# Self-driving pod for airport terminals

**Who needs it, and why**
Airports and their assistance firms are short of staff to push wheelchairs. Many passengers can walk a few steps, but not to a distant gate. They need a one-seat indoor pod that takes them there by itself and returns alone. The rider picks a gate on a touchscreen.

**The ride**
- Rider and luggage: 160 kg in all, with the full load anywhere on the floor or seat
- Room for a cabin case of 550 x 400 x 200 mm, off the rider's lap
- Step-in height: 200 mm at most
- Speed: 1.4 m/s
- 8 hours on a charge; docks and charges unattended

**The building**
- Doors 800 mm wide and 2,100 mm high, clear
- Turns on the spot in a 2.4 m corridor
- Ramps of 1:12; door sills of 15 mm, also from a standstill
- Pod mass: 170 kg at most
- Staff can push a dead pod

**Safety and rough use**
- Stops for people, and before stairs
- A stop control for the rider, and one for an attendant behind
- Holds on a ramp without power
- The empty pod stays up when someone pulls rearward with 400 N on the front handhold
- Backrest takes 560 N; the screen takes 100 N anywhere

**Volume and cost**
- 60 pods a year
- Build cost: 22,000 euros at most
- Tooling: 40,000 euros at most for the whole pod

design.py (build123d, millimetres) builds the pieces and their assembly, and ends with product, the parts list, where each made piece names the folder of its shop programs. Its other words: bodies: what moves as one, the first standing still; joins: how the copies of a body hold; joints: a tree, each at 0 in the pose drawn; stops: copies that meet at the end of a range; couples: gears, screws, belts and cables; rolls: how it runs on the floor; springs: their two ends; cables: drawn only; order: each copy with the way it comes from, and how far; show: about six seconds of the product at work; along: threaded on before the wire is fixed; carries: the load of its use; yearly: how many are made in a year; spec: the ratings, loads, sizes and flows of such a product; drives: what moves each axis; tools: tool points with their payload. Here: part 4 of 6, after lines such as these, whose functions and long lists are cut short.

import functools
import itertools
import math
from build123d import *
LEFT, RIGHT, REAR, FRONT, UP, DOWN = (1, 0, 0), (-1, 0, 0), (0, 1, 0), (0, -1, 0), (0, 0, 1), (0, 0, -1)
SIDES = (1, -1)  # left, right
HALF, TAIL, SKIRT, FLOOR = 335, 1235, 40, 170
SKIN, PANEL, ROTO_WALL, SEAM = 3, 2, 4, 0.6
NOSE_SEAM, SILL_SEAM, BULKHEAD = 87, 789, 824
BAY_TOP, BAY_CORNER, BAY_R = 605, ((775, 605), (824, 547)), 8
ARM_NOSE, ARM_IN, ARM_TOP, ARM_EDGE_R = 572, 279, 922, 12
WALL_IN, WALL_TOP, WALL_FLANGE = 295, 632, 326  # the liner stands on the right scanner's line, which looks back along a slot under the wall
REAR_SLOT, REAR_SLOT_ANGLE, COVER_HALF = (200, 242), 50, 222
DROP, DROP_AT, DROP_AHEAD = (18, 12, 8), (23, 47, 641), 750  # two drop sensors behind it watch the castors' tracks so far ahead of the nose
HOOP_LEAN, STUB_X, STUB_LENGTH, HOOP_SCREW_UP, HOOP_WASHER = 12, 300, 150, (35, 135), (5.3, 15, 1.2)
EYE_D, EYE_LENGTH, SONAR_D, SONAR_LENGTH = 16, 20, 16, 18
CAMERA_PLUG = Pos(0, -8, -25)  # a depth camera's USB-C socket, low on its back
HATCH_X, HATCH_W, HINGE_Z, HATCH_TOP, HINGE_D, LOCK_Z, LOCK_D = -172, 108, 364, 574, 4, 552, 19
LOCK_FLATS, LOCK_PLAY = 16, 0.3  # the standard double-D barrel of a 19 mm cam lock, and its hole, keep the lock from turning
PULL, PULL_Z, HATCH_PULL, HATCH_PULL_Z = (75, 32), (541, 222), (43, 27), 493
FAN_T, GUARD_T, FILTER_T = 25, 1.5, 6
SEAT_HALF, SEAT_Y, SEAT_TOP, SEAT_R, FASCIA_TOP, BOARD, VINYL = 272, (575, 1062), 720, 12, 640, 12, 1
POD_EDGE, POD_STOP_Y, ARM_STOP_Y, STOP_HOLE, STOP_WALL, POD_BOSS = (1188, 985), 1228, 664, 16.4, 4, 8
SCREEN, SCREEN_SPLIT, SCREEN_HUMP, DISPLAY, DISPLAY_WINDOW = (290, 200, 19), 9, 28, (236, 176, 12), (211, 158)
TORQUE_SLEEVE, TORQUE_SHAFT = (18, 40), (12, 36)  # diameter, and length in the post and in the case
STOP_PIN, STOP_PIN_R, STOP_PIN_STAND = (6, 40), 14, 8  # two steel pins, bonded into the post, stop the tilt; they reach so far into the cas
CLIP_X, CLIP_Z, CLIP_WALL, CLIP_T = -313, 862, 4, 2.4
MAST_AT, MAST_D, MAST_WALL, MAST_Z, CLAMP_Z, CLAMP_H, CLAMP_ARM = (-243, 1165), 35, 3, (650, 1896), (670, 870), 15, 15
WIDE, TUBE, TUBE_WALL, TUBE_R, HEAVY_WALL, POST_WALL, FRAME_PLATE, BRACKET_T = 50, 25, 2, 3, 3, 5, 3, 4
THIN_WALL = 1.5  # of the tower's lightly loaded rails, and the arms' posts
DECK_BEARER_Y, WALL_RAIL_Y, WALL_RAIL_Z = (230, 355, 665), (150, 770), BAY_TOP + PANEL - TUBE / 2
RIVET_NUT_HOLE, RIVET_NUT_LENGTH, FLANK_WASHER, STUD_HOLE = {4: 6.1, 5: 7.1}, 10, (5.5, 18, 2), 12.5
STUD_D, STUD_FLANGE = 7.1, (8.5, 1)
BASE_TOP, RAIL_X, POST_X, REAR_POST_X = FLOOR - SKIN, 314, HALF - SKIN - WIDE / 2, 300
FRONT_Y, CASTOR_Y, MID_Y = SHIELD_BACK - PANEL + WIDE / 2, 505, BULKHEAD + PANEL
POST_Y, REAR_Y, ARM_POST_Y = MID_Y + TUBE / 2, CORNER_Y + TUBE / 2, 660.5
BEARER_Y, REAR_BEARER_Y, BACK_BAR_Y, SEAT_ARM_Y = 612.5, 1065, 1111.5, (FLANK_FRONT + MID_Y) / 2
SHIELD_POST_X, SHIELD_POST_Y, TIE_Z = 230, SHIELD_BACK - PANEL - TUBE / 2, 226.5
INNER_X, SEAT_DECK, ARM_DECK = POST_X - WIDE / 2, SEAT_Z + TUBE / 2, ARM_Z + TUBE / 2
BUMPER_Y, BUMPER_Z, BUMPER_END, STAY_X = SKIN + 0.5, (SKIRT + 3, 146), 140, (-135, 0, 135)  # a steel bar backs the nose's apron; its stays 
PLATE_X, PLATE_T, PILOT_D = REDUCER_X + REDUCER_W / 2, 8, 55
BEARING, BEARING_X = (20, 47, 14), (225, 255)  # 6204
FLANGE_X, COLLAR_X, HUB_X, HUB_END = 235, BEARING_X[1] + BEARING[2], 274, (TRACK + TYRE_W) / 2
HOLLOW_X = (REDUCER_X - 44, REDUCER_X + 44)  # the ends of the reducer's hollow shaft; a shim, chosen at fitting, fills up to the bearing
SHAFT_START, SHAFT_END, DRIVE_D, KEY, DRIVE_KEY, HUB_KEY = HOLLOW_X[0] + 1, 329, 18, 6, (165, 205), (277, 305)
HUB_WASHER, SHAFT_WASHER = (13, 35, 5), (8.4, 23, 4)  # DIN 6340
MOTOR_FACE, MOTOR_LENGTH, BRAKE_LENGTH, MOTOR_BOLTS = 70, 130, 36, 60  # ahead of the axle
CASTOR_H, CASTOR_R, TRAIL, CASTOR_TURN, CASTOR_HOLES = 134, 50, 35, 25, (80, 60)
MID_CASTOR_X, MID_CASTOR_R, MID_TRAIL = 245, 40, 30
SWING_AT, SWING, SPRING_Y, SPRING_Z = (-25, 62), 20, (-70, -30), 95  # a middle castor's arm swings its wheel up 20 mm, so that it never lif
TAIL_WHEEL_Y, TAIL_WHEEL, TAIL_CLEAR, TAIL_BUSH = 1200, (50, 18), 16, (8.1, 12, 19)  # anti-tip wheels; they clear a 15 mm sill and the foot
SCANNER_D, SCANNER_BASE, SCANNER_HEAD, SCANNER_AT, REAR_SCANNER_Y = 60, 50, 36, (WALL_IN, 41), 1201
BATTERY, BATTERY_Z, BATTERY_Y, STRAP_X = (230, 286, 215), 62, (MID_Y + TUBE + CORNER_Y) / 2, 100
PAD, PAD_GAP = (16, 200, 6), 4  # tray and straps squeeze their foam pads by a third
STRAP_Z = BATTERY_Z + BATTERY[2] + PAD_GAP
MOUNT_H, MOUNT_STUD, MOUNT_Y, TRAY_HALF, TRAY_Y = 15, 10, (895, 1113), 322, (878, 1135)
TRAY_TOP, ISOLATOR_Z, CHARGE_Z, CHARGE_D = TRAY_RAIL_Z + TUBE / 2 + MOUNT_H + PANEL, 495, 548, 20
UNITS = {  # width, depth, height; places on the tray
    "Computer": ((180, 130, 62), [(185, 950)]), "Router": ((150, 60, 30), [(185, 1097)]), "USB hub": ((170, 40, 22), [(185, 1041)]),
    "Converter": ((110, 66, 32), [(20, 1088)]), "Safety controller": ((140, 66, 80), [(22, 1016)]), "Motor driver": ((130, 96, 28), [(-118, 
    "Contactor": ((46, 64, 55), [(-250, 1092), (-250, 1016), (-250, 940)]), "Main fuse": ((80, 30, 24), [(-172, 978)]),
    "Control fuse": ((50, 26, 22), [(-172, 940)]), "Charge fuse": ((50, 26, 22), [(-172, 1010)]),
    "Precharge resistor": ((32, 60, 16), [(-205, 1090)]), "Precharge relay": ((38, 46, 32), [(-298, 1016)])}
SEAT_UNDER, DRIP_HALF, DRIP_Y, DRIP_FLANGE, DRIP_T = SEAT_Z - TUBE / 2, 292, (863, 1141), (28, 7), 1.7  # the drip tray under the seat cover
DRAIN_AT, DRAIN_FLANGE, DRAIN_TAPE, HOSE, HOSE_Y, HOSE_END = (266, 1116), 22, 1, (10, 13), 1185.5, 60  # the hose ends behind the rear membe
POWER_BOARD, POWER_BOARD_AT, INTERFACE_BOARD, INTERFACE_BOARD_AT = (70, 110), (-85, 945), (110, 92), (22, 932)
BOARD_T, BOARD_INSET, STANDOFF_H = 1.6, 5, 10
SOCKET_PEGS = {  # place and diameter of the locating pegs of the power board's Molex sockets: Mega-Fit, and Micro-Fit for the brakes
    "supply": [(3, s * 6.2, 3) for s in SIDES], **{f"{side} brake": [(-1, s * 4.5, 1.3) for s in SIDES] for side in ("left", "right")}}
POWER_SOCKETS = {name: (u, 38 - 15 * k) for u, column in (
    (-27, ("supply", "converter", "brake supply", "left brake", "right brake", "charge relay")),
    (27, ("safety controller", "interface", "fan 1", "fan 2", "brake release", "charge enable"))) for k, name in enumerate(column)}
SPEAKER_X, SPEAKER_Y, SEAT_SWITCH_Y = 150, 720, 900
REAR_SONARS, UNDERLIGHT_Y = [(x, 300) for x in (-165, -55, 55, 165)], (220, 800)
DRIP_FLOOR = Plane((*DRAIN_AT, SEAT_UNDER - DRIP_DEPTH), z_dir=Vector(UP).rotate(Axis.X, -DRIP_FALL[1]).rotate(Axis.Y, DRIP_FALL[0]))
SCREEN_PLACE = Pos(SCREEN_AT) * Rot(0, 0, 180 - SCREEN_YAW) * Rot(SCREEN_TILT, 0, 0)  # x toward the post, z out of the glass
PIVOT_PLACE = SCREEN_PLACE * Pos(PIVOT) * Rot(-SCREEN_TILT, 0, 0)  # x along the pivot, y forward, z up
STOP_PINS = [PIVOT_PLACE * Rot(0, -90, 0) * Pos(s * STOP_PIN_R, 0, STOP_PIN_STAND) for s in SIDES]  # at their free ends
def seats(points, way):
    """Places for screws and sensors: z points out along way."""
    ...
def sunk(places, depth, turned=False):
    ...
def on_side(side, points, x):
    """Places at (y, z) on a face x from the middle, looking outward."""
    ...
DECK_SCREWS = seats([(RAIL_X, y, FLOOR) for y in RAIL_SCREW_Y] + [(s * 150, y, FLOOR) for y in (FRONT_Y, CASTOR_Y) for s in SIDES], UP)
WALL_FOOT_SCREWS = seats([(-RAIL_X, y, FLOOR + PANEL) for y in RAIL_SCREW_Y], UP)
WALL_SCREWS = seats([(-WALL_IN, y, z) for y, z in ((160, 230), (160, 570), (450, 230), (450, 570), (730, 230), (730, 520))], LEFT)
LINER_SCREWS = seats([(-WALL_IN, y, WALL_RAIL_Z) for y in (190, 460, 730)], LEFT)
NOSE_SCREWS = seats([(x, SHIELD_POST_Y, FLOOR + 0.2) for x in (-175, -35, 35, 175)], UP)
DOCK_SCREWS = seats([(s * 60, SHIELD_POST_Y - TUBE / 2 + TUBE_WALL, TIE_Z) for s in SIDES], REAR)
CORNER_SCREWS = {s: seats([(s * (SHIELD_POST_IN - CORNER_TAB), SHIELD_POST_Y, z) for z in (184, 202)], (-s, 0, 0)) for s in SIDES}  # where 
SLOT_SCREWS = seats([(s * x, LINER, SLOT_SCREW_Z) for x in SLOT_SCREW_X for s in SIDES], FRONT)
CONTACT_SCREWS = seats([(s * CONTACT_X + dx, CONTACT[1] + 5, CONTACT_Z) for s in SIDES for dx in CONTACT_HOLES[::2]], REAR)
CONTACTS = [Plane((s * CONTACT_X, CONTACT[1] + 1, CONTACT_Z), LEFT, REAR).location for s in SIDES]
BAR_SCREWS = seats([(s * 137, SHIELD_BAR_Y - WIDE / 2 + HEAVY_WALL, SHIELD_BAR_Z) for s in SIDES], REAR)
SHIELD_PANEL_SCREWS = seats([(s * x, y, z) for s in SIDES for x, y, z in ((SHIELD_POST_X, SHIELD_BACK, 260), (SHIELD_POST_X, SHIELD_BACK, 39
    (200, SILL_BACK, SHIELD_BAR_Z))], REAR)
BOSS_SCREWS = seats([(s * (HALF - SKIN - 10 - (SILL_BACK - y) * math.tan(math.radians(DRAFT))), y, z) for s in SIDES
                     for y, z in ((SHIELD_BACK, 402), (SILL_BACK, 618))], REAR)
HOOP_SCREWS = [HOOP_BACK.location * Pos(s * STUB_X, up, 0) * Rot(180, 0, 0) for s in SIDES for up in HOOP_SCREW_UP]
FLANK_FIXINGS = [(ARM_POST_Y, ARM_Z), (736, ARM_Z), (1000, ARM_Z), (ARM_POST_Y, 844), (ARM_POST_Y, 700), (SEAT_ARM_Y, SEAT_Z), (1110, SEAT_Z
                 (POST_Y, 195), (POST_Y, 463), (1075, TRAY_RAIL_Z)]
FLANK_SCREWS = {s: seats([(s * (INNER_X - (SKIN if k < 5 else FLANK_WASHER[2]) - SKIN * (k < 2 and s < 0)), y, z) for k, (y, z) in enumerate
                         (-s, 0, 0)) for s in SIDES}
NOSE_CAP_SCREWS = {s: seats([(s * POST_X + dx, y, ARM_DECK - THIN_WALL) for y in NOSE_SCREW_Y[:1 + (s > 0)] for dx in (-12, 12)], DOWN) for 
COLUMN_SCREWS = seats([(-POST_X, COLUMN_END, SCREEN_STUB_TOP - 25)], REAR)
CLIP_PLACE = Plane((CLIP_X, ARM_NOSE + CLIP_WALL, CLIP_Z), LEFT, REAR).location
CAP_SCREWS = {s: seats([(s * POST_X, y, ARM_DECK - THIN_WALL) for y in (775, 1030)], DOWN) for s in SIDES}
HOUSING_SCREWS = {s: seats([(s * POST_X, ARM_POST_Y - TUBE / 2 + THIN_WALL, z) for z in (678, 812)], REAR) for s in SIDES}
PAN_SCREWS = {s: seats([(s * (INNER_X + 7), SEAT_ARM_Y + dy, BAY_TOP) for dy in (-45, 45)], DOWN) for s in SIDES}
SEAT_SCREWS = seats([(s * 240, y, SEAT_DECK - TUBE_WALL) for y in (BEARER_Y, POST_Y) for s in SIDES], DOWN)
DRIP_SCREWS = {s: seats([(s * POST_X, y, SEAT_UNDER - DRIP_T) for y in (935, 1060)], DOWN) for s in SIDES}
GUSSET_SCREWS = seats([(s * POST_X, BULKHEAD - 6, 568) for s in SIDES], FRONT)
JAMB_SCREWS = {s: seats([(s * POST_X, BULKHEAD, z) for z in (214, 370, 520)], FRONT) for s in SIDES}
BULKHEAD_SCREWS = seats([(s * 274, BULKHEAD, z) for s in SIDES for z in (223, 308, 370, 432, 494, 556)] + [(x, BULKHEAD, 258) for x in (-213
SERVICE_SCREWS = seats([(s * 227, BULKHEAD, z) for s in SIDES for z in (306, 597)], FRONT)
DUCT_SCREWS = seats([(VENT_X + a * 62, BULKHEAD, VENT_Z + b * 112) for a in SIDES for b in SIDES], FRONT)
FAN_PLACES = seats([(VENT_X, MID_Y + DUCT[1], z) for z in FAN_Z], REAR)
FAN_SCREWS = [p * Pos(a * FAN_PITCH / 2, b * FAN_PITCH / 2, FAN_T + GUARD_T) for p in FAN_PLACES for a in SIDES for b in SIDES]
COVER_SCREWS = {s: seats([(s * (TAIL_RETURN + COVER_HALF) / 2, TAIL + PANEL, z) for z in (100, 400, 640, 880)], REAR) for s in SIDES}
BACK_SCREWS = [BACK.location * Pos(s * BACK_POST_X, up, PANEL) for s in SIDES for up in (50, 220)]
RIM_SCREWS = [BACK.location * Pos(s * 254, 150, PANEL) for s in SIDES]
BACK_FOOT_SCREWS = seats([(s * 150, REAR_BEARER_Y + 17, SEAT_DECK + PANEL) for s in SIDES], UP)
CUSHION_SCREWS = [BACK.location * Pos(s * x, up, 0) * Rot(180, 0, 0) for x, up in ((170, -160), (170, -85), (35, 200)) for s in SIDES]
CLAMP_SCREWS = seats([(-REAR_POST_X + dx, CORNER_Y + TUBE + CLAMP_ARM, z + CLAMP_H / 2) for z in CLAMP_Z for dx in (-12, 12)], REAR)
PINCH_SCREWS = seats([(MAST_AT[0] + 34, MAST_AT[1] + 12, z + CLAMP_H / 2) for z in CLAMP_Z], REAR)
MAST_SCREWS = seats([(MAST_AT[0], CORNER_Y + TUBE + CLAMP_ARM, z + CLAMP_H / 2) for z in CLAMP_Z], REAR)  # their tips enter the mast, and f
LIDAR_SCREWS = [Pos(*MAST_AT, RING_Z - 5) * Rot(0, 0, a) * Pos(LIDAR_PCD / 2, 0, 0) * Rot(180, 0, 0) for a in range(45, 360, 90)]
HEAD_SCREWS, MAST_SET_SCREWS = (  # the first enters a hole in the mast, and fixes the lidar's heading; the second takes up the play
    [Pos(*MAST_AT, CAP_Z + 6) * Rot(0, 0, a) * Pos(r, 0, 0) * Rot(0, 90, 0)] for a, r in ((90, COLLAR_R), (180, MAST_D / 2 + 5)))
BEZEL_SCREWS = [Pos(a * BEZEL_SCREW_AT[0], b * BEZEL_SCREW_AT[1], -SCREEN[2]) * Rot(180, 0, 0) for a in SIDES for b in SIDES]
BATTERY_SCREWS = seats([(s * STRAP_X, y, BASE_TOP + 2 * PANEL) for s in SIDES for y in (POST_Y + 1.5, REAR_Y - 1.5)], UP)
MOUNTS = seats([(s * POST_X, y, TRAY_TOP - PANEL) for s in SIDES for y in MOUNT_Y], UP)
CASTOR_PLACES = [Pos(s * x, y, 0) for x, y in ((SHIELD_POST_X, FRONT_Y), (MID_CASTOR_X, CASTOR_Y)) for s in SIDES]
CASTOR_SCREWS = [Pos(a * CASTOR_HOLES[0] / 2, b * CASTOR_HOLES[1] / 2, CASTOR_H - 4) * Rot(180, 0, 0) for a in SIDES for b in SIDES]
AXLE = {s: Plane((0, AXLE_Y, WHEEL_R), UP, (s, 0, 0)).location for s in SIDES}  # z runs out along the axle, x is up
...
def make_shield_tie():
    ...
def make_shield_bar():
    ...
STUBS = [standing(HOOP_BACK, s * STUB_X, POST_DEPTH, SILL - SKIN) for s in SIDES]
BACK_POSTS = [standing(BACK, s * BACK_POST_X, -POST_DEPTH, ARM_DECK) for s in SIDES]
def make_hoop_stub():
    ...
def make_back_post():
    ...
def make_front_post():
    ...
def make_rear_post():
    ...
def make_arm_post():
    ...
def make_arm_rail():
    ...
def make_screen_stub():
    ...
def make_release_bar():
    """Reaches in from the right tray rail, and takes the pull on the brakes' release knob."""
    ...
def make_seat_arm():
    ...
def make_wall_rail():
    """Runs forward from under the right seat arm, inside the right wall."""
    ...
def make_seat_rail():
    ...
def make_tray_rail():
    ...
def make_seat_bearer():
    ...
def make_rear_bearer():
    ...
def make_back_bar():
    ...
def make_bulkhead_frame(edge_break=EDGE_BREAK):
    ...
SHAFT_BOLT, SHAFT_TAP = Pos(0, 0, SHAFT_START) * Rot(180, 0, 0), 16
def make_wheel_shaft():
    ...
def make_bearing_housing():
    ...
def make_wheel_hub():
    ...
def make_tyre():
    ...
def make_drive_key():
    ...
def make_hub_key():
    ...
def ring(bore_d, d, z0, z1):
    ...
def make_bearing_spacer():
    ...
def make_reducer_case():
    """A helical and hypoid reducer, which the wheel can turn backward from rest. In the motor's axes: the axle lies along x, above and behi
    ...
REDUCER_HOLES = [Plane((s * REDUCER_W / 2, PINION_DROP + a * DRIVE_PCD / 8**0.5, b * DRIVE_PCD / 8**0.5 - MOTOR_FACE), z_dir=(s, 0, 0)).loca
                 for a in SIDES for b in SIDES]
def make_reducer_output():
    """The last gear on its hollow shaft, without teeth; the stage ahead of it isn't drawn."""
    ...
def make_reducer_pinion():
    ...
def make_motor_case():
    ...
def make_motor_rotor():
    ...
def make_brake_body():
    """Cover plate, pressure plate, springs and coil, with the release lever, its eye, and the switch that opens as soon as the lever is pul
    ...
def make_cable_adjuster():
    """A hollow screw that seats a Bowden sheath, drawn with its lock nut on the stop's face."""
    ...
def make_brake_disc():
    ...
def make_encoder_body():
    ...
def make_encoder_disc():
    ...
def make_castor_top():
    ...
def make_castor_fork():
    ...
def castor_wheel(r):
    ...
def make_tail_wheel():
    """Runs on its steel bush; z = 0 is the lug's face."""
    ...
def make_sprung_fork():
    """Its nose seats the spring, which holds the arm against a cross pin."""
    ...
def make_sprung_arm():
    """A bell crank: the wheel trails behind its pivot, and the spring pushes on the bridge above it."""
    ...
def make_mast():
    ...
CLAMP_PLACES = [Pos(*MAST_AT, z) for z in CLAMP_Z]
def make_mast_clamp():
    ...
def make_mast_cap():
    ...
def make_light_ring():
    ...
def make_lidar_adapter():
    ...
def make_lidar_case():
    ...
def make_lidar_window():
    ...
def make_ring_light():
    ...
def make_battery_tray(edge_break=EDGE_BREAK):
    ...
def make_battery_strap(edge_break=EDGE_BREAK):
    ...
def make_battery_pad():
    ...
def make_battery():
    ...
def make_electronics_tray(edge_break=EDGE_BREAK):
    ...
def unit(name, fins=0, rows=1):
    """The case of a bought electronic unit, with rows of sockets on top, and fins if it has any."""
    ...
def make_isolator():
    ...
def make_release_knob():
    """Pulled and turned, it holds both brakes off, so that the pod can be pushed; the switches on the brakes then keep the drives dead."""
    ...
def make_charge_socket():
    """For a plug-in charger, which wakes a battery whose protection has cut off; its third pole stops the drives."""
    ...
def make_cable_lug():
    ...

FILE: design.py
def bare_board(size, pegs=()):
    with BuildPart() as p:
        along_z(oblong(0, 0, *size) - [*(disc(*at, 3.2) for at in board_holes(size)), *(disc(*peg) for peg in pegs)], 0, BOARD_T)
    return p.part


def make_power_board():
    return bare_board(POWER_BOARD, [(POWER_SOCKETS[use][0] + u, POWER_SOCKETS[use][1] + v, d) for use, pegs in SOCKET_PEGS.items() for u, v, d in pegs])


def make_interface_board():
    return bare_board(INTERFACE_BOARD)


def make_rubber_mount():
    with BuildPart() as p:
        along_z(disc(0, 0, 20), -MOUNT_H, 0)
        along_z(disc(0, 0, 5), -MOUNT_H - MOUNT_STUD, -MOUNT_H)
        bore([Location()], 5, 8)
    return p.part


def make_fan():
    with BuildPart() as p:
        along_z(oblong(0, 0, 80, 80, 4) - disc(0, 0, 76), 0, FAN_T)
        along_z(disc(0, 0, 32), 2, FAN_T)
        for a in range(0, 360, 90):
            along_z(oblong(26, 0, 26, 4), FAN_T - 3, FAN_T, at=Rot(0, 0, a))
        for a in range(0, 360, 72):
            along_z(outline([(-9, 4), (-7, 4), (9, 19), (7, 19)]), 12, 35, at=Rot(0, 0, a) * Plane.YZ.location)
        bore(seen_from(FAN_PLACES[0], FAN_SCREWS[:4]), 4.4, FAN_T + GUARD_T + 1)
    return p.part


def make_fan_guard():
    screws = seen_from(FAN_PLACES[0], FAN_SCREWS[:4])
    with BuildPart() as p:
        for d in (20, 34, 48, 62, 76):
            along_z(disc(0, 0, d) - disc(0, 0, d - 2 * GUARD_T), FAN_T, FAN_T + GUARD_T)
        for a in range(45, 360, 90):
            along_z(oblong(29, 0, 40, 2 * GUARD_T), FAN_T, FAN_T + GUARD_T, at=Rot(0, 0, a))
        boss(screws, 8, GUARD_T)
        bore(screws, 4.6, GUARD_T + 1)
    return p.part


def make_speaker():
    with BuildPart() as p:
        turned([(26, 0), (33, 0), (33, 3), (19, 12), (19, 21), (0, 21), (0, 6), (8, 7)])
    return p.part


def make_scanner():
    r = SCANNER_D / 2 - 3
    with BuildPart() as p:
        along_z(disc(0, 0, SCANNER_D), 0, SCANNER_BASE)
        turned([(0, SCANNER_BASE), (r - 2, SCANNER_BASE), (r, SCANNER_BASE + 2), (r, SCANNER_BASE + SCANNER_HEAD, 3), (0, SCANNER_BASE + SCANNER_HEAD)])
        bore(seats([(s * 16, 0, 0) for s in SIDES], DOWN), 3, 7)
    return p.part


def make_depth_camera():
    with BuildPart() as p:
        along_z(oblong(0, 0, 90, 25, 5), -25, 0)
        along_z(oblong(0, 0, 86, 21, 3), -0.5, 0, CUT)
        bore([Pos(x, 0, 0) for x in (-30, -12, 8, 28)], 8, 1.5)
        along_z(oblong(0, 0, 8.4, 2.6, 1.2), 0, 0.5, CUT, CAMERA_PLUG)
        bore(seats([(s * 22.5, 0, -25) for s in SIDES], DOWN), 3, 5)
    return p.part


def make_camera():
    with BuildPart() as p:
        turned([(0, -EYE_LENGTH), (EYE_D / 2, -EYE_LENGTH), (EYE_D / 2, 0), (EYE_D / 2 + 1.5, 0), (EYE_D / 2 + 1.5, 1.2), (6, 1.2), (4, 3.2, 6), (0, 3.2)])
    return p.part


def make_sonar():
    with BuildPart() as p:
        turned([(0, -SONAR_LENGTH), (SONAR_D / 2, -SONAR_LENGTH), (SONAR_D / 2, 0), (SONAR_D / 2 + 1.5, 0), (SONAR_D / 2 + 1, 1), (6.5, 1), (6.5, 0.5), (0, 0.5)])
    return p.part


def make_drop_sensor():
    with BuildPart() as p:
        along_z(oblong(0, 0, *DROP[:2], 3), 0, DROP[2])
        bore([Pos(s * 4, 0, DROP[2]) for s in SIDES], 5, 1)
    return p.part


def make_stop_button():
    with BuildPart() as p:
        turned([(0, -28), (8, -28), (8, 0), (11, 0), (11, 8), (7, 8), (7, 13), (15, 13), (15, 24, 6), (0, 24)])
    return p.part


def slab(w, d, h, radius=0):
    with BuildPart() as p:
        along_z(oblong(0, 0, w, d, radius), 0, h)
    return p.part


def make_torque_sleeve():
    r, inner, end = TORQUE_SLEEVE[0] / 2, TORQUE_SHAFT[0] / 2 + 0.025, -TORQUE_SLEEVE[1] - 0.5
    with BuildPart() as p:
        turned([(inner, -0.5), (r, -0.5), (r, end), (r - 1.4, end), (r - 1.4, end + 2.6), (inner, end + 2.6)])
    return p.part


def make_torque_shaft():
    r, start, end = TORQUE_SHAFT[0] / 2, -TORQUE_SLEEVE[1], TORQUE_SHAFT[1]
    with BuildPart() as p:
        turned([(0, start), (r + 1.5, start), (r + 1.5, start + 2), (r, start + 2), (r, end - 0.5), (r - 0.5, end), (0, end)])
    return p.part


def make_stop_pin():
    """ISO 8734; z = 0 is its free end."""
    r, length, lead_in = STOP_PIN[0] / 2, STOP_PIN[1], 0.6
    with BuildPart() as p:
        turned([(0, -length), (r - lead_in, -length), (r, lead_in - length), (r, -lead_in), (r - lead_in, 0), (0, 0)])
    return p.part


def hinge_leaf(way, knuckles):
    """Half of the hatch's hinge, along x: its leaf lies behind the panel, above or below the pin."""
    r, half = HINGE_D / 2, HATCH_W / 2 - 7
    with BuildPart() as p:
        along_x(oblong(PANEL + 0.5, way * 9.3, 1, 14), -half, half)
        for x0, x1 in knuckles:
            along_x(disc(0, 0, HINGE_D), x0, x1)
            along_x(outline([(1, way * 0.5), (PANEL + 1, way * 0.5), (PANEL + 1, way * 3), (PANEL, way * 3), (PANEL, way * 1.7), (1, way * 1.7)]), x0, x1)
        along_x(disc(0, 0, r + 0.1 * (way > 0)), -half, half, CUT if way > 0 else Mode.ADD)
    return p.part


def make_hinge_fixed_leaf():
    return hinge_leaf(-1, [(-47, -30.1), (-9.9, 9.9), (30.1, 47)])


def make_hinge_moving_leaf():
    return hinge_leaf(1, [(-29.9, -10.1), (10.1, 29.9)])


def make_lock_body():
    with BuildPart() as p:
        turned([(6.05, -16), (LOCK_D / 2, -16), (LOCK_D / 2, 0), (11.5, 0), (11.5, 1.5), (10, 3), (6.05, 3)])
        for s in SIDES:
            block(s * LOCK_FLATS / 2, s * LOCK_D, -LOCK_D, LOCK_D, -16, 0, CUT)
    return p.part


def make_lock_plug():
    with BuildPart() as p:
        turned([(0, -18), (7.5, -18), (7.5, -16.1), (6, -16.1), (6, 3), (0, 3)])
        along_z(oblong(0, 0, 7, 7), -19.9, -18)
        along_z(oblong(0, 0, 1.6, 8), -3, 3, CUT)
        bore(seats([(0, 0, -20)], DOWN), 4, 10)
    return p.part


def make_lock_cam():
    reach = HATCH_TOP - LOCK_Z
    with BuildPart() as p:
        along_x(folded([(-9, -20), (reach - 6, -20), (reach - 6, -PANEL - 2.2), (reach + 10, -PANEL - 2.2)], PANEL, 1), -8, 8)
        along_z(oblong(0, 0, 7.05, 7.05), -21, -17, CUT)
    return p.part


# ---------------------------------------------------------------- standard parts

def socket_head(d, length, profile, key):
    with BuildPart() as p:
        turned([(0, -length), (0.39 * d, -length), (d / 2, 0.12 * d - length), *profile, (0, profile[-1][1])])
        along_z(hexagon(key), profile[-1][1] - 0.35 * d, profile[-1][1], CUT)
    return p.part


def hexagon(across):
    return outline([tuple(Vector(across / math.sqrt(3), 0).rotate(Axis.Z, a))[:2] for a in range(0, 360, 60)])


def cap_screw(d, length):
    """ISO 4762."""
    r, key = {3: (2.75, 2.5), 4: (3.5, 3), 5: (4.25, 4), 6: (5, 5), 8: (6.5, 6)}[d]
    return socket_head(d, length, [(d / 2, 0), (r, 0), (r, 0.9 * d), (r - 0.1 * d, d)], key)


def button_screw(d, length):
    """ISO 7380."""
    r, key = {3: (2.85, 2), 4: (3.8, 2.5), 5: (4.75, 3), 6: (5.25, 4)}[d]
    return socket_head(d, length, [(d / 2, 0), (r, 0), (r, 0.08 * d), (0.75 * r, 0.36 * d), (0.38 * d, 0.55 * d)], key)


def countersunk_screw(d, length):
    """ISO 10642."""
    return socket_head(d, length, [(d / 2, -0.62 * d), (1.12 * d, 0)], 0.6 * d)


def set_screw(d, length):
    """ISO 4026."""
    return socket_head(d, length, [(d / 2, 0)], d / 2)


def tapping_screw(d, length):
    with BuildPart() as p:
        turned([(0, -length), (0.1 * d, -length), (d / 2, 0.8 * d - length), (d / 2, 0), (0.95 * d, 0), (0.95 * d, 0.45 * d), (0.64 * d, 0.83 * d), (0, 0.83 * d)])
        for size in ((d, 0.2 * d), (0.2 * d, d)):
            along_z(oblong(0, 0, *size), 0.4 * d, d, CUT)
    return p.part


def hexagon_bolt(d, length):
    """ISO 4017, M8."""
    with BuildPart() as p:
        turned([(0, -length), (0.42 * d, -length), (d / 2, 0.6 - length), (d / 2, 0), (0, 0)])
        along_z(hexagon(13), 0, 5.3)
    return p.part


def nut(d, across, height, collar=0):
    with BuildPart() as p:
        along_z(hexagon(across), 0, height)
        if collar:
            along_z(disc(0, 0, 0.9 * across), height, height + collar)
        along_z(disc(0, 0, d), 0, height + collar, CUT)
    return p.part


def make_clinch_nut():
    with BuildPart() as p:
        turned([(2, -0.9), (2.7, -0.9), (2.7, 0), (3.95, 0), (3.95, 2), (2, 2)])
    return p.part


def rivet_nut(d):
    """At its length as set, with its small head sunk flush; the bulge behind the wall isn't drawn, and the thread runs right through."""
    r, length = RIVET_NUT_HOLE[d] / 2, RIVET_NUT_LENGTH
    with BuildPart() as p:
        turned([(d / 2, 0), (r, 0), (r, 0.5 - length), (r - 0.5, -length), (d / 2, -length)])
    return p.part


def weld_stud(length):
    """ISO 13918, tapped M5, with its flange on the sheet at z = 0."""
    shank, flange = STUD_D / 2, STUD_FLANGE[0] / 2
    with BuildPart() as p:
        turned([(0, 0), (flange, 0), (flange, -STUD_FLANGE[1]), (shank, -STUD_FLANGE[1]), (shank, 0.5 - length), (shank - 0.5, -length), (2.5, -length),
                (2.5, 17 - length), (0, 17 - length)])
    return p.part


def grommet(hole, length):
    """A flanged rubber sleeve, drawn as it is before it is squeezed into its hole; the wall's face is at z = 0."""
    r = hole / 2
    with BuildPart() as p:
        turned([(r - 1.5, 1.5), (r + 2, 1.5), (r + 2, 0), (1.03 * r, 0), (1.03 * r, 1 - length), (r - 0.5, -length), (r - 1.5, -length)])
    return p.part


def make_t_nut():
    with BuildPart() as p:
        turned([(3, 1.2), (9.5, 1.2), (9.5, 0), (3.75, 0), (3.75, -10), (3, -10)])
    return p.part


# ---------------------------------------------------------------- assembly

def pair(x):
    """A left-hand piece, and the same piece carried across to the right; x is its middle."""
    return [Location(), Pos(-2 * x, 0, 0)]


def each(frames, places):
    return [frame * place for frame in frames for place in places]


def both(places):
    return places[1] + places[-1]


AXLES, MOTORS, BRAKES = (list(places.values()) for places in (AXLE, MOTOR_PLACE, BRAKE_PLACE))
FORKS = [place * Rot(0, 0, CASTOR_TURN) for place in CASTOR_PLACES]
CASTOR_AXLES = [place * Pos(0, *at) * Rot(0, 90, 0) for place, at in zip(FORKS, [(TRAIL, CASTOR_R)] * 2 + [(MID_TRAIL, MID_CASTOR_R)] * 2)]
CASTOR_SPRINGS, SPRING_LENGTH = [fork * Pos(0, SPRING_Y[0], SPRING_Z) * Rot(-90, 0, 0) for fork in FORKS[2:]], SPRING_Y[1] - SPRING_Y[0]
FLANK_STUD, WALL_STUD = WIDE - 0.5, HALF - WALL_IN - 2 * PANEL  # a flank's stud stops just short, so that its screw clamps the tube
FLANK_WASHERS = FLANK_SCREWS[1][5:] + FLANK_SCREWS[-1][5:]
PADS = [  # under the straps, on the tray's lips and on its end walls; z points at the battery
    *(Plane((s * STRAP_X, BATTERY_Y, STRAP_Z), LEFT, DOWN).location for s in SIDES),
    *(Plane((s * (BATTERY[0] / 2 + PAD_GAP), BATTERY_Y, BATTERY_Z + 12), UP, (-s, 0, 0)).location for s in SIDES),
    *(Plane((0, BATTERY_Y + s * (BATTERY[1] / 2 + PAD_GAP), BASE_TOP - 20), UP, (0, -s, 0)).location for s in SIDES)]
CORNER_LINERS = [Pos(0, 0, sum(REAR_SLOT) / 2) * Rot(0, a, 0) for a in (0, 180)]
PIVOT_AXIS = PIVOT_PLACE * Rot(0, -90, 0)
HINGE_PLACE, LOCK_PLACE = Pos(HATCH_X, BULKHEAD, HINGE_Z), Plane((HATCH_X, BULKHEAD, LOCK_Z), LEFT, FRONT).location
SHIELD_BOSSES = [Plane(screw.position - Vector(0, PANEL, 0), (math.copysign(1, screw.position.X), 0, 0), REAR).location for screw in BOSS_SCREWS]
UNIT_PLACES = {name: [Pos(x, y, TRAY_TOP) for x, y in places] for name, (_, places) in UNITS.items()}
TAIL_WASHER = (8.4, 16, 1.6)  # ISO 7089
SCREEN_SCREWS = each([SCREEN_PLACE], BEZEL_SCREWS)

INSERTS = {  # heat-set M4 inserts, by the piece that takes them
    "Dock band-1": sunk(DOCK_SCREWS, TUBE_WALL) + sunk(SLOT_SCREWS, SKIN),
    "Camera bar-1": sunk(BAR_SCREWS, HEAVY_WALL), **{f"Shield boss-{k + 1}": [place] for k, place in enumerate(SHIELD_BOSSES)},
    "Arm cap-1": sunk(CAP_SCREWS[1], THIN_WALL), "Arm cap-2": sunk(CAP_SCREWS[-1], THIN_WALL), "Arm nose-1": sunk(NOSE_CAP_SCREWS[1], THIN_WALL),
    "Screen post-1": sunk(NOSE_CAP_SCREWS[-1], THIN_WALL),
    "Left sensor housing-1": sunk(HOUSING_SCREWS[1], THIN_WALL), "Right sensor housing-1": sunk(HOUSING_SCREWS[-1], THIN_WALL),
    "Fan duct-1": sunk(DUCT_SCREWS, PANEL)}
SCREWS = {  # name: standard, thread, length, places; every machine screw has a locking patch, which isn't drawn
    "Reducer screw": ("ISO4762", 8, 30, each(AXLES, DRIVE_SCREWS)),
    "Shaft bolt": ("ISO4017", 8, 16, each(AXLES, sunk([SHAFT_BOLT], -1 - SHAFT_WASHER[2]))),
    "Motor screw": ("ISO4762", 5, 16, each(MOTORS, MOTOR_SCREWS)),
    "Brake screw": ("ISO4762", 4, 45, each(BRAKES, BRAKE_SCREWS)),
    "Encoder screw": ("ISO7380", 3, 20, each(BRAKES, ENCODER_SCREWS)),
    "Castor bolt": ("ISO4017", 8, 12, each(CASTOR_PLACES, CASTOR_SCREWS)),
    "Plate bolt": ("ISO4017", 8, 16, both(PLATE_BOLTS)),
    "Tail bolt": ("ISO4017", 8, 40, sunk(TAIL_AXLES, -TAIL_BUSH[2] - TAIL_WASHER[2])),
    "Drip screw": ("ISO7380", 5, 12, both(DRIP_SCREWS)),
    "Battery screw": ("ISO7380", 5, 16, BATTERY_SCREWS),
    "Deck screw": ("ISO10642", 4, 16, DECK_SCREWS),
    "Nose screw": ("ISO7380", 5, 12, NOSE_SCREWS),
    "Band screw": ("ISO4762", 4, 10, DOCK_SCREWS + BAR_SCREWS),
    "Corner screw": ("ISO4762", 4, 12, both(CORNER_SCREWS)),
    "Slot screw": ("ISO7380", 4, 10, SLOT_SCREWS),
    "Contact screw": ("ISO7380", 4, 10, CONTACT_SCREWS),
    "Terminal screw": ("ISO7380", 4, 6, sunk(CONTACTS, -1)),
    "Scanner screw": ("ISO10642", 3, 8, sum(SCANNER_SCREWS, [])),
    "Camera screw": ("ISO7380", 3, 6, sum(CAMERA_SCREWS, [])),
    "Hoop screw": ("ISO7380", 5, 12, sunk(HOOP_SCREWS, -HOOP_WASHER[2])),
    "Shield screw": ("ISO7380", 5, 12, SHIELD_PANEL_SCREWS),
    "Boss screw": ("ISO7380", 4, 10, BOSS_SCREWS),
    "Unit screw": ("ISO7380", 4, 8, UNIT_SCREWS + ISOLATOR_SCREWS),
    "Board screw": ("ISO7380", 3, 6, BOARD_SCREWS),
    "Tray screw": ("ISO7380", 5, 8, sunk(MOUNTS, -PANEL)),
    "Pan screw": ("ISO7380", 4, 12, both(PAN_SCREWS)),
    "Seat screw": ("ISO7380", 6, 12, SEAT_SCREWS),
    "Arm screw": ("ISO4762", 4, 10, both(CAP_SCREWS) + both(NOSE_CAP_SCREWS) + both(HOUSING_SCREWS)),
    "Column screw": ("ISO7380", 5, 16, COLUMN_SCREWS),
    "Clip screw": ("ISO7380", 3, 10, sunk([CLIP_PLACE], CLIP_WALL, True)),
    "Flank screw": ("ISO7380", 5, 16, both(FLANK_SCREWS)),
    "Wall screw": ("ISO7380", 5, 12, WALL_SCREWS),
    "Liner screw": ("ISO7380", 5, 12, LINER_SCREWS),
    "Trim screw": ("ISO7380", 4, 16, WALL_FOOT_SCREWS + GUSSET_SCREWS),
    "Back screw": ("ISO7380", 5, 12, BACK_SCREWS + BACK_FOOT_SCREWS),
    "Cushion screw": ("ISO7380", 6, 12, CUSHION_SCREWS),
    "Rim screw": ("ISO7380", 4, 12, RIM_SCREWS),
    "Pod screw": ("ISO7380", 4, 20, POD_SCREWS),
    "Clamp screw": ("ISO4762", 5, 25, CLAMP_SCREWS),
    "Pinch screw": ("ISO4762", 5, 20, PINCH_SCREWS),
    "Mast screw": ("ISO4762", 5, 16, MAST_SCREWS),
    "Lidar screw": ("ISO4762", 4, 65, LIDAR_SCREWS),
    "Head screw": ("ISO7380", 4, 10, HEAD_SCREWS),
    "Mast set screw": ("ISO4026", 4, 5, MAST_SET_SCREWS),
    "Screen screw": ("ISO7380", 3, 14, SCREEN_SCREWS),
    "Jamb screw": ("ISO7380", 4, 12, both(JAMB_SCREWS)),
    "Bulkhead screw": ("ISO7380", 4, 8, BULKHEAD_SCREWS + SERVICE_SCREWS + DUCT_SCREWS),
    "Fan screw": ("TAPPING", 3.5, 38, FAN_SCREWS),
    "Cam screw": ("ISO7380", 4, 8, sunk([LOCK_PLACE], 20, True)),
    "Cover screw": ("ISO7380", 4, 10, both(COVER_SCREWS))}


def screws(name):
    standard, d, length, places = SCREWS[name]
    screw = {"ISO4762": cap_screw, "ISO7380": button_screw, "ISO10642": countersunk_screw, "ISO4017": hexagon_bolt, "ISO4026": set_screw,
             "TAPPING": tapping_screw}[standard](d, length)
    return copies(places, screw)


def copies(places, piece):
    return [place * piece for place in places]


if __name__ == "__main__":
    assembly = Compound(children=[
        *copies(pair(RAIL_X), make_side_rail()),  # Side rail
        Location() * make_front_member(),  # Front member-1
        Location() * make_nose_bearer(),  # Nose bearer-1
        Location() * make_bumper(),  # Bumper-1
        *copies([Pos(x, 0, 0) for x in STAY_X], make_bumper_stay()),  # Bumper stay
        Location() * make_castor_member(),  # Castor member-1
        *copies([Pos(0, y, 0) for y in DECK_BEARER_Y], make_deck_bearer()),  # Deck bearer
        Location() * make_middle_member(),  # Middle member-1
        Location() * make_rear_member(),  # Rear member-1
        *copies(pair(PLATE_X - PLATE_T / 2), make_front_lug()),  # Front lug
        *copies(pair(PLATE_X - PLATE_T / 2), make_rear_lug()),  # Rear lug
        *copies(pair(LEVER_EYE[1].X), make_cable_stop()),  # Cable stop
        *copies(CASTOR_PLACES, make_castor_plate()),  # Castor plate
        *copies(pair(SHIELD_POST_X), make_shield_post()),  # Shield post
        Location() * make_shield_tie(),  # Shield tie-1
        Location() * make_shield_bar(),  # Shield bar-1
        *copies([Pos(s * SHIELD_POST_X, 0, 0) for s in SIDES], make_shield_knee()),  # Shield knee
        *copies(STUBS, make_hoop_stub()),  # Hoop stub
        *copies(pair(POST_X), make_front_post()),  # Front post
        *copies(pair(-REAR_POST_X)[::-1], make_rear_post()),  # Rear post
        Location() * make_bulkhead_frame(),  # Bulkhead frame-1
        *copies(pair(POST_X), make_tray_rail()),  # Tray rail
        Location() * make_release_bar(),  # Release bar-1
        *copies(pair(POST_X), make_seat_rail()),  # Seat rail
        *copies([Location(), Pos(0, 2 * SEAT_ARM_Y, 0) * Rot(0, 0, 180)], make_seat_arm()),  # Seat arm
        Location() * make_wall_rail(),  # Wall rail-1
        *copies([Location(), Pos(0, POST_Y - BEARER_Y, 0)], make_seat_bearer()),  # Seat bearer
        Location() * make_rear_bearer(),  # Rear bearer-1
        *copies(pair(POST_X), make_arm_post()),  # Arm post
        *copies(pair(POST_X), make_arm_rail()),  # Arm rail
        Location() * make_screen_stub(),  # Screen stub-1
        Location() * make_back_bar(),  # Back bar-1
        *copies(BACK_POSTS, make_back_post()),  # Back post
        *copies(ARM_WAYS, grommet(ARM_WAY_D, TUBE + 1)),  # Arm grommet
        *copies(SPEAKER_WAYS, grommet(SPEAKER_WAY_D, TUBE + 1)),  # Speaker grommet
        BUTTON_WAYS[1] * grommet(BUTTON_WAY_D, TUBE + 1),  # Button grommet-1
        *copies(pair(PLATE_X + PLATE_T / 2), make_drive_plate()),  # Drive plate
        *copies(MOTORS, make_reducer_case()),  # Reducer case
        *copies(MOTORS, make_reducer_pinion()),  # Reducer pinion
        *copies(AXLES, make_reducer_output()),  # Reducer output
        *copies(MOTORS, make_motor_case()),  # Motor case
        *copies(MOTORS, make_motor_rotor()),  # Motor rotor
        *copies(BRAKES, make_brake_body()),  # Brake body
        *copies(MOTORS, make_brake_disc()),  # Brake disc
        *copies(BRAKES, make_encoder_body()),  # Encoder body
        *copies(MOTORS, make_encoder_disc()),  # Encoder disc
        *copies(ADJUSTERS, make_cable_adjuster()),  # Cable adjuster
        *copies(AXLES, make_bearing_housing()),  # Bearing housing
        *copies(each(AXLES, [Pos(0, 0, x) for x in BEARING_X]), ring(29.2, BEARING[1], 0, BEARING[2])),  # Bearing outer ring
        *copies(each(AXLES, [Pos(0, 0, x) for x in BEARING_X]), ring(BEARING[0], 28.6, 0, BEARING[2])),  # Bearing inner ring
        *copies(AXLES, make_wheel_shaft()),  # Wheel shaft
        *copies(AXLES, make_bearing_spacer()),  # Bearing spacer
        *copies(AXLES, ring(DRIVE_D, 25, HOLLOW_X[1], BEARING_X[0])),  # Shaft shim
        *copies(sunk(AXLES, -HOLLOW_X[0], True), ring(*SHAFT_WASHER[:2], 0, SHAFT_WASHER[2])),  # Shaft washer
        *copies(AXLES, make_drive_key()),  # Drive key
        *copies(AXLES, make_hub_key()),  # Hub key
        *copies(AXLES, make_wheel_hub()),  # Wheel hub
        *copies(AXLES, make_tyre()),  # Tyre
        *copies(sunk(AXLES, -HUB_END), ring(*HUB_WASHER[:2], 0, HUB_WASHER[2])),  # Hub washer
        *copies(sunk(AXLES, -HUB_END - HUB_WASHER[2]), nut(12, 18, 10.8, 3.5)),  # Hub nut
        *copies(CASTOR_PLACES[:2], make_castor_top()),  # Castor top
        *copies(FORKS[:2], make_castor_fork()),  # Castor fork
        *copies(CASTOR_AXLES[:2], castor_wheel(CASTOR_R)),  # Castor wheel
        *copies(CASTOR_PLACES[2:], make_castor_top()),  # Sprung top
        *copies(FORKS[2:], make_sprung_fork()),  # Sprung fork
        *copies(FORKS[2:], make_sprung_arm()),  # Sprung arm
        *copies(CASTOR_SPRINGS, ring(15, 20, 0, SPRING_LENGTH)),  # Castor spring
        *copies(CASTOR_AXLES[2:], castor_wheel(MID_CASTOR_R)),  # Sprung wheel
        *copies(TAIL_AXLES, ring(*TAIL_BUSH[:2], 0, TAIL_BUSH[2])),  # Tail bush
        *copies(TAIL_AXLES, make_tail_wheel()),  # Tail wheel
        *copies(sunk(TAIL_AXLES, -TAIL_BUSH[2]), ring(*TAIL_WASHER[:2], 0, TAIL_WASHER[2])),  # Tail washer
        *copies(sunk(TAIL_AXLES, PLATE_T, True), nut(8, 13, 6.8, 2.4)),  # Tail nut
        *copies([Pos(s * RAIL_X, sum(UNDERLIGHT_Y) / 2, BASE_TOP - WIDE - 7) for s in SIDES], slab(12, UNDERLIGHT_Y[1] - UNDERLIGHT_Y[0], 7)),  # Underbody light
        *copies(DROP_SENSORS, make_drop_sensor()),  # Drop sensor
        Location() * make_battery_tray(),  # Battery tray-1
        Location() * make_battery(),  # Battery-1
        *copies([Pos(s * STRAP_X, 0, 0) for s in SIDES], make_battery_strap()),  # Battery strap
        *copies(PADS, make_battery_pad()),  # Battery pad
        Location() * make_deck(),  # Deck-1
        Location() * make_mat(),  # Mat-1
        Location() * make_nose(),  # Nose-1
        Location() * make_shield_skin(),  # Shield skin-1
        *copies(SHIELD_BOSSES, make_shield_boss()),  # Shield boss
        Location() * make_shield_lens(),  # Shield lens-1
        Location() * make_shield_tape(),  # Shield tape-1
        Location() * make_shield_panel(),  # Shield panel-1
        Location() * make_panel_window(),  # Panel window-1
        Location() * make_hoop(),  # Hoop-1
        *copies(HOOP_SCREWS, ring(*HOOP_WASHER[:2], 0, HOOP_WASHER[2])),  # Hoop washer
        Location() * make_camera_bar(),  # Camera bar-1
        Location() * make_drop_window(),  # Drop window-1
        Location() * make_dock_band(),  # Dock band-1
        Location() * make_slot_panel(),  # Slot panel-1
        Location() * make_left_band_corner(),  # Left band corner-1
        Location() * make_right_band_corner(),  # Right band corner-1
        *copies(CONTACTS, make_charging_contact()),  # Charging contact
        *copies(CONTACTS, make_cable_lug()),  # Cable lug
        *copies(SCANNERS, make_scanner()),  # Scanner
        *copies(DEPTH_CAMERAS, make_depth_camera()),  # Depth camera
        *copies(EYES, make_camera()),  # Camera
        *copies(SONARS, make_sonar()),  # Sonar
        *copies(MOUNTS, make_rubber_mount()),  # Rubber mount
        Location() * make_electronics_tray(),  # Electronics tray-1
        UNIT_PLACES["Computer"][0] * unit("Computer", 10),  # Computer-1
        UNIT_PLACES["Router"][0] * unit("Router"),  # Router-1
        UNIT_PLACES["USB hub"][0] * unit("USB hub"),  # USB hub-1
        UNIT_PLACES["Converter"][0] * unit("Converter", 4),  # Converter-1
        UNIT_PLACES["Safety controller"][0] * unit("Safety controller", rows=2),  # Safety controller-1
        UNIT_PLACES["Motor driver"][0] * unit("Motor driver", 7),  # Motor driver-1
        *copies(UNIT_PLACES["Contactor"], unit("Contactor", rows=2)),  # Contactor
        UNIT_PLACES["Precharge resistor"][0] * unit("Precharge resistor", 3),  # Precharge resistor-1
        UNIT_PLACES["Precharge relay"][0] * unit("Precharge relay", rows=2),  # Precharge relay-1
        UNIT_PLACES["Main fuse"][0] * unit("Main fuse"),  # Main fuse-1
        UNIT_PLACES["Control fuse"][0] * unit("Control fuse"),  # Control fuse-1
        UNIT_PLACES["Charge fuse"][0] * unit("Charge fuse"),  # Charge fuse-1
        ISOLATOR_PLACE * make_isolator(),  # Isolator-1
        RELEASE_PLACE * make_release_knob(),  # Release knob-1
        RELEASE_PLACE * Pos(0, 0, -TUBE - 5) * nut(10, 16, 5),  # Release nut-1
        CHARGE_PLACE * make_charge_socket(),  # Charge socket-1
        CHARGE_PLACE * Pos(0, 0, -PANEL - 4) * nut(CHARGE_D, 24, 4),  # Socket nut-1
        *copies(sunk(BOARD_SCREWS, BOARD_T + STANDOFF_H), ring(3, 4.2, 0, STANDOFF_H)),  # Board standoff
        POWER_BOARD_PLACE * make_power_board(),  # Power board-1
        INTERFACE_BOARD_PLACE * make_interface_board(),  # Interface board-1
        Location() * make_drip_tray(),  # Drip tray-1
        DRIP_FLOOR.offset(-DRIP_T).location * ring(HOSE[0] - 2, DRAIN_FLANGE, -DRAIN_TAPE, 0),  # Drain tape-1
        DRIP_FLOOR.offset(-DRIP_T - DRAIN_TAPE).location * make_drain_spigot(),  # Drain spigot-1
        Location() * make_drain_hose(),  # Drain hose-1
        Location() * make_seat_pan(),  # Seat pan-1
        *copies([Pos(s * SPEAKER_X, SPEAKER_Y, BAY_TOP + PANEL) for s in SIDES], make_speaker()),  # Speaker
        Location() * make_seat_board(),  # Seat board-1
        Pos(0, SEAT_SWITCH_Y, SEAT_DECK + BOARD) * slab(120, 80, 3, 5),  # Seat switch-1
        Location() * make_seat_foam(),  # Seat foam-1
        Location() * make_seat_cover(),  # Seat cover-1
        Location() * make_seat_piping(),  # Seat piping-1
        *copies([Pos(p.position.X, p.position.Y, SEAT_DECK + BOARD) for p in SEAT_SCREWS] + sunk(CUSHION_SCREWS, PANEL + BOARD, True), make_t_nut()),  # T nut
        *copies([Pos(s * POST_X, 0, 0) for s in SIDES], make_arm_chin()),  # Arm chin
        Location() * make_left_sensor_housing(),  # Left sensor housing-1
        Location() * make_right_sensor_housing(),  # Right sensor housing-1
        *copies(CAP_PLACE.values(), make_arm_cap()),  # Arm cap
        Location() * make_arm_nose(),  # Arm nose-1
        Location() * make_screen_post(),  # Screen post-1
        CLIP_PLACE * make_cable_clip(),  # Cable clip-1
        CLIP_PLACE * Pos(0, 0, CLIP_T) * nut(3, 5.5, 2.4),  # Clip nut-1
        *copies([Pos(ARM_IN, 0, 0), Pos(-INNER_X, 0, 0)], make_arm_panel()),  # Arm panel
        *copies(STOP_BUTTONS, make_stop_button()),  # Stop button
        *copies(sunk(STOP_BUTTONS, STOP_WALL + 3), nut(16, 19, 3)),  # Button nut
        Location() * make_left_flank(),  # Left flank-1
        Location() * make_right_flank(),  # Right flank-1

        *copies(on_side(1, FLANK_FIXINGS, HALF - SKIN) + on_side(-1, FLANK_FIXINGS, HALF - SKIN), weld_stud(FLANK_STUD)),  # Flank stud
        *copies(FLANK_WASHERS, ring(*FLANK_WASHER[:2], -FLANK_WASHER[2], 0)),  # Flank washer
        *copies(sunk(both(COVER_SCREWS), PANEL + SKIN, True), make_clinch_nut()),  # Clinch nut
        Location() * make_left_flank_lens(),  # Left flank lens-1
        Location() * make_right_flank_lens(),  # Right flank lens-1
        Location() * make_left_flank_tape(),  # Left flank tape-1
        Location() * make_right_flank_tape(),  # Right flank tape-1
        *copies(CORNER_LINERS, make_corner_liner()),  # Corner liner
        Location() * make_left_upper_insert(),  # Left upper insert-1
        Location() * make_right_upper_insert(),  # Right upper insert-1
        Location() * make_left_lower_insert(),  # Left lower insert-1
        Location() * make_right_lower_insert(),  # Right lower insert-1
        Location() * make_wall_liner(),  # Wall liner-1
        Location() * make_wall_skin(),  # Wall skin-1
        *copies(sunk(WALL_SCREWS, WALL_STUD + PANEL, True), weld_stud(WALL_STUD)),  # Wall stud
        Location() * make_back_shell(),  # Back shell-1
        Location() * make_back_panel(),  # Back panel-1
        CUSHION_PLACE * make_back_board(),  # Back board-1
        CUSHION_PLACE * make_back_foam(),  # Back foam-1
        CUSHION_PLACE * make_back_cover_middle(),  # Back cover middle-1
        CUSHION_PLACE * make_back_cover_left(),  # Back cover left-1
        CUSHION_PLACE * make_back_cover_right(),  # Back cover right-1
        Location() * make_rear_pod(),  # Rear pod-1
        Pos(*MAST_AT) * make_mast(),  # Mast-1
        *copies(CLAMP_PLACES, make_mast_clamp()),  # Mast clamp
        Pos(*MAST_AT) * make_mast_cap(),  # Mast cap-1
        MAST_WAY * grommet(MAST_WAY_D, 7),  # Mast grommet-1
        Pos(*MAST_AT) * make_ring_light(),  # Ring light-1
        Pos(*MAST_AT) * make_light_ring(),  # Light ring-1
        Pos(*MAST_AT) * make_lidar_adapter(),  # Lidar adapter-1
        Pos(*MAST_AT) * make_lidar_case(),  # Lidar case-1
        Pos(*MAST_AT) * make_lidar_window(),  # Lidar window-1
        PIVOT_AXIS * make_torque_sleeve(),  # Torque sleeve-1
        PIVOT_AXIS * make_torque_shaft(),  # Torque shaft-1
        *copies(STOP_PINS, make_stop_pin()),  # Stop pin
        SCREEN_PLACE * make_screen_case(),  # Screen case-1
        SCREEN_PLACE * Pos(0, 0, -3 - DISPLAY[2]) * slab(*DISPLAY, 2),  # Display-1
        SCREEN_PLACE * make_screen_bezel(),  # Screen bezel-1
        *copies(sunk(SCREEN_SCREWS, SCREEN[2] - SCREEN_SPLIT), ring(3, 4, -5, 0)),  # Bezel insert
        Pos(POST_X, 0, 0) * make_jamb(),  # Jamb-1
        Pos(-POST_X, BULKHEAD + MID_Y, 0) * Rot(0, 0, 180) * make_jamb(),  # Jamb-2
        *copies([Pos(s * POST_X, 0, 0) for s in SIDES], make_gusset()),  # Gusset
        Location() * make_bulkhead(),  # Bulkhead-1
        Location() * make_service_panel(),  # Service panel-1
        *copies([Pos(0, MID_Y, z) for z in PULL_Z], make_panel_pull()),  # Panel pull
        Location() * make_fan_duct(),  # Fan duct-1
        Location() * make_filter(),  # Filter-1
        *copies(FAN_PLACES, make_fan()),  # Fan
        *copies(FAN_PLACES, make_fan_guard()),  # Fan guard
        Location() * make_hatch(),  # Hatch-1
        Pos(HATCH_X, MID_Y, HATCH_PULL_Z) * make_hatch_pull(),  # Hatch pull-1
        HINGE_PLACE * make_hinge_fixed_leaf(),  # Hinge fixed leaf-1
        HINGE_PLACE * make_hinge_moving_leaf(),  # Hinge moving leaf-1
        LOCK_PLACE * make_lock_body(),  # Lock body-1
        LOCK_PLACE * make_lock_plug(),  # Lock plug-1
        LOCK_PLACE * Pos(0, 0, -PANEL - 3) * nut(LOCK_D, 22, 3),  # Lock nut-1
        LOCK_PLACE * make_lock_cam(),  # Lock cam-1
        Location() * make_rear_cover(),  # Rear cover-1
        Location() * make_slot_liner(),  # Slot liner-1
        *copies(sum(INSERTS.values(), []), ring(4, 5, -8, 0)),  # Insert
        *copies(sum(RIVET_NUTS[4].values(), []), rivet_nut(4)),  # Small rivet nut
        *copies(sum(RIVET_NUTS[5].values(), []), rivet_nut(5)),  # Large rivet nut
        *screws("Reducer screw"),  # Reducer screw
        *screws("Shaft bolt"),  # Shaft bolt
        *screws("Motor screw"),  # Motor screw
        *screws("Brake screw"),  # Brake screw
        *screws("Encoder screw"),  # Encoder screw
        *screws("Castor bolt"),  # Castor bolt
        *screws("Plate bolt"),  # Plate bolt
        *screws("Tail bolt"),  # Tail bolt
        *screws("Drip screw"),  # Drip screw
        *screws("Battery screw"),  # Battery screw
        *screws("Deck screw"),  # Deck screw
        *screws("Nose screw"),  # Nose screw
        *screws("Band screw"),  # Band screw
        *screws("Corner screw"),  # Corner screw
        *screws("Slot screw"),  # Slot screw
        *screws("Contact screw"),  # Contact screw
        *screws("Terminal screw"),  # Terminal screw
        *screws("Scanner screw"),  # Scanner screw
        *screws("Camera screw"),  # Camera screw
        *screws("Hoop screw"),  # Hoop screw
        *screws("Shield screw"),  # Shield screw
        *screws("Boss screw"),  # Boss screw
        *screws("Unit screw"),  # Unit screw
        *screws("Board screw"),  # Board screw
        *screws("Tray screw"),  # Tray screw
        *screws("Pan screw"),  # Pan screw
        *screws("Seat screw"),  # Seat screw
        *screws("Arm screw"),  # Arm screw
        *screws("Column screw"),  # Column screw
        *screws("Clip screw"),  # Clip screw
        *screws("Flank screw"),  # Flank screw
        *screws("Wall screw"),  # Wall screw
        *screws("Liner screw"),  # Liner screw
        *screws("Trim screw"),  # Trim screw
        *screws("Back screw"),  # Back screw
        *screws("Cushion screw"),  # Cushion screw
        *screws("Rim screw"),  # Rim screw
        *screws("Pod screw"),  # Pod screw
        *screws("Clamp screw"),  # Clamp screw
        *screws("Pinch screw"),  # Pinch screw
        *screws("Mast screw"),  # Mast screw
        *screws("Lidar screw"),  # Lidar screw
        *screws("Head screw"),  # Head screw
        *screws("Mast set screw"),  # Mast set screw
        *screws("Screen screw"),  # Screen screw
        *screws("Jamb screw"),  # Jamb screw
        *screws("Bulkhead screw"),  # Bulkhead screw
        *screws("Fan screw"),  # Fan screw
        *screws("Cam screw"),  # Cam screw
        *screws("Cover screw"),  # Cover screw
    ])


# ---------------------------------------------------------------- the product

WHITE, WHITE_PLASTIC, FRAME_PAINT = "white paint", "white plastic", "dark grey paint"
BLACK_PLASTIC, GLOW, VINYL_GREY = "#24282b plastic", "#58c4ff plastic", "#383e3e plastic"
STEEL, SHEET, BAR = "mild steel S235", "aluminium 5052-H32", "aluminium 6061-T6"
SIDE_NAMES = ("left", "right")


def made(material, finish, *names):
    return {name: {"folder": name.lower().replace(" ", "_"), "material": material, "finish": finish} for name in names}


def bought(name, finish, grams, material=None, threads=()):
    return {"bought": name, "finish": finish, "grams": grams, **({"material": material} if material else {}), **({"threads": list(threads)} if threads else {})}


def xyz(vector):
    return [round(v, 5) + 0 for v in vector]


def way(place):
    return xyz(Plane(place).z_dir)


def tapped(places, d, start, end, male=False, pitch=None):
    pitch = pitch or {3: 0.5, 4: 0.7, 5: 0.8, 6: 1, 8: 1.25, 10: 1.5, 12: 1.75}[d]
    return [{"male": male, "d": d, "pitch": pitch, "from": xyz((p * Pos(0, 0, -start)).position), "to": xyz((p * Pos(0, 0, -end)).position)} for p in places]


def named(piece, *numbers):
    """Names of copies: the first two, or those numbered."""
    return [f"{piece}-{k}" for k in numbers or (1, 2)]


def run(piece, first, last):
    return named(piece, *range(first, last + 1))


def electronic(name, what, finish, grams):
    return {name: bought(what, finish, grams, "aluminium 6061-T6", tapped(seats(unit_holes(UNITS[name][0]), DOWN), 4, 0, 9))}


REDUCER = "helical-hypoid gearbox reducer 28:1, back-drivable, hollow shaft 18, 45 Nm, sealed"
MOTOR = "permanent-magnet DC motor 24 V 350 W 3000 rpm"
BRAKE = "spring-applied brake 24 V 10 W 2 Nm with hand release and release switch"
ENCODER = "incremental safety encoder 5 V, 1024 lines, two channels"
CASTOR = "swivel castor 100 mm, polyurethane, ball bearing, 250 kg"
SPRUNG_CASTOR = "spring-loaded swivel castor 80 mm, polyurethane, 20 mm travel, 90 to 170 N"
TAIL_ROLLER = "anti-tip wheel 50 x 18, polyurethane on nylon, with steel bush for M8, 100 kg"
LIDAR = "360 degree lidar, 32 channels, 12 V 12 W"
TORQUE_INSERT = "torque hinge insert 3 Nm"
HINGE = "continuous hinge, pin 2 mm, 94 long"
LOCK = "quarter-turn cam lock 19 mm"
PIECES = {
    **made(STEEL, FRAME_PAINT, "Side rail", "Front member", "Nose bearer", "Castor member", "Deck bearer", "Middle member", "Rear member", "Front lug", "Rear lug",
           "Cable stop", "Drive plate", "Castor plate", "Shield post", "Shield tie", "Shield bar", "Shield knee",
           "Hoop stub", "Front post", "Rear post", "Bulkhead frame", "Tray rail", "Seat rail", "Seat arm", "Wall rail", "Seat bearer", "Rear bearer",
           "Arm post", "Arm rail", "Screen stub", "Release bar", "Back bar", "Back post", "Battery strap"),
    **made(SHEET, FRAME_PAINT, "Battery tray"),
    **made(SHEET, WHITE, "Deck", "Shield panel", "Seat pan", "Arm panel", "Left flank", "Right flank", "Wall liner", "Wall skin", "Back panel", "Jamb",
           "Bulkhead", "Service panel", "Hatch", "Rear cover"),
    **made(SHEET, "aluminium", "Electronics tray"),
    **made("ABS", WHITE_PLASTIC, "Nose", "Shield skin"),
    **made("HDPE", WHITE_PLASTIC, "Hoop", "Back shell"),
    **made("ASA", WHITE, "Arm cap", "Arm nose", "Screen post", "Screen case", "Screen bezel"),
    **made("ASA", WHITE_PLASTIC, "Shield boss"),
    **made("ASA", BLACK_PLASTIC, "Dock band", "Slot panel", "Slot liner", "Fan duct"),
    **made("ASA", "#3a3e42 plastic", "Rear pod"),
    **made("PA12", WHITE_PLASTIC, "Arm chin", "Gusset", "Panel pull", "Hatch pull"),
    **made("PA12", BLACK_PLASTIC, "Camera bar", "Left band corner", "Right band corner", "Left sensor housing", "Right sensor housing", "Left upper insert",
           "Right upper insert", "Left lower insert", "Right lower insert", "Corner liner"),
    **made("acrylic", GLOW, "Shield lens", "Left flank lens", "Right flank lens", "Light ring"),
    **made("acrylic", "#15171a plastic", "Drop window"),
    **made("rubber", "#3c4042 rubber", "Mat"),
    **made("plywood", "plywood", "Seat board", "Back board"),
    **made("foam", "foam", "Seat foam", "Back foam"),
    **made("foam", "black foam", "Filter", "Battery pad"),  # open-cell for the filter, EPDM sponge for the pads
    **made("leather", VINYL_GREY, "Seat cover", "Back cover middle", "Back cover left", "Back cover right"),
    **made(BAR, "aluminium", "Bearing housing", "Wheel hub", "Mast clamp"),
    **made(BAR, WHITE, "Mast", "Mast cap"),
    **made(BAR, "polished aluminium", "Lidar adapter"),
    **made("steel C45", "blackened steel", "Wheel shaft", "Bearing spacer"),
    **made("brass C360", "nickel", "Charging contact"),
    **made("FR4", "green", "Power board", "Interface board"),
    **made("structural steel S355", FRAME_PAINT, "Bumper"),
    **made(STEEL, FRAME_PAINT, "Bumper stay"),
    **made("ABS V0", BLACK_PLASTIC, "Drip tray"),
    **made("acrylic", "#15171a plastic", "Panel window"),
    "Reducer case": bought(REDUCER, "aluminium", 1400, "aluminium A380", tapped(REDUCER_HOLES, 8, 0, 17) + tapped(MOTOR_SCREWS, 5, 8, 18)),
    "Reducer pinion": bought(REDUCER, "steel", 300, "steel"),
    "Reducer output": bought(REDUCER, "steel", 600, "steel"),
    "Motor case": bought(MOTOR, "black paint", 1700, "steel", tapped(BRAKE_TAPS, 4, BRAKE_LENGTH, BRAKE_LENGTH + 12)),
    "Motor rotor": bought(MOTOR, "copper", 1100, "steel"),
    "Brake body": bought(BRAKE, "zinc steel", 680, "steel", tapped(ENCODER_SCREWS, 3, 16, 24)),
    "Brake disc": bought(BRAKE, "dark grey paint", 50, "steel"),
    "Encoder body": bought(ENCODER, "black plastic", 25),
    "Encoder disc": bought(ENCODER, "aluminium", 5),
    "Cable adjuster": bought("Bowden cable adjuster M6 with lock nut", "zinc steel", 6, "steel", tapped([Location()], 6, 0, 12, True)),
    "Bearing outer ring": {"bought": "BEARING 6204"},
    "Bearing inner ring": {"bought": "BEARING 6204"},
    "Shaft washer": bought("heavy washer DIN 6340 8.4", "blackened steel", 11, "steel"),
    "Shaft shim": bought("shim ring DIN 988 18 x 25 x 1", "steel", 2, "steel"),
    "Drive key": bought("parallel key DIN 6885 A 6 x 6 x 40", "steel", 11, "steel C45"),
    "Hub key": bought("parallel key DIN 6885 A 6 x 6 x 28", "steel", 8, "steel C45"),
    "Tyre": bought("solid rubber tyre 250 x 56, for bonding on a 200 rim", "black rubber", 1150, "rubber"),
    "Hub washer": bought("heavy washer DIN 6340 13", "blackened steel", 32, "steel"),
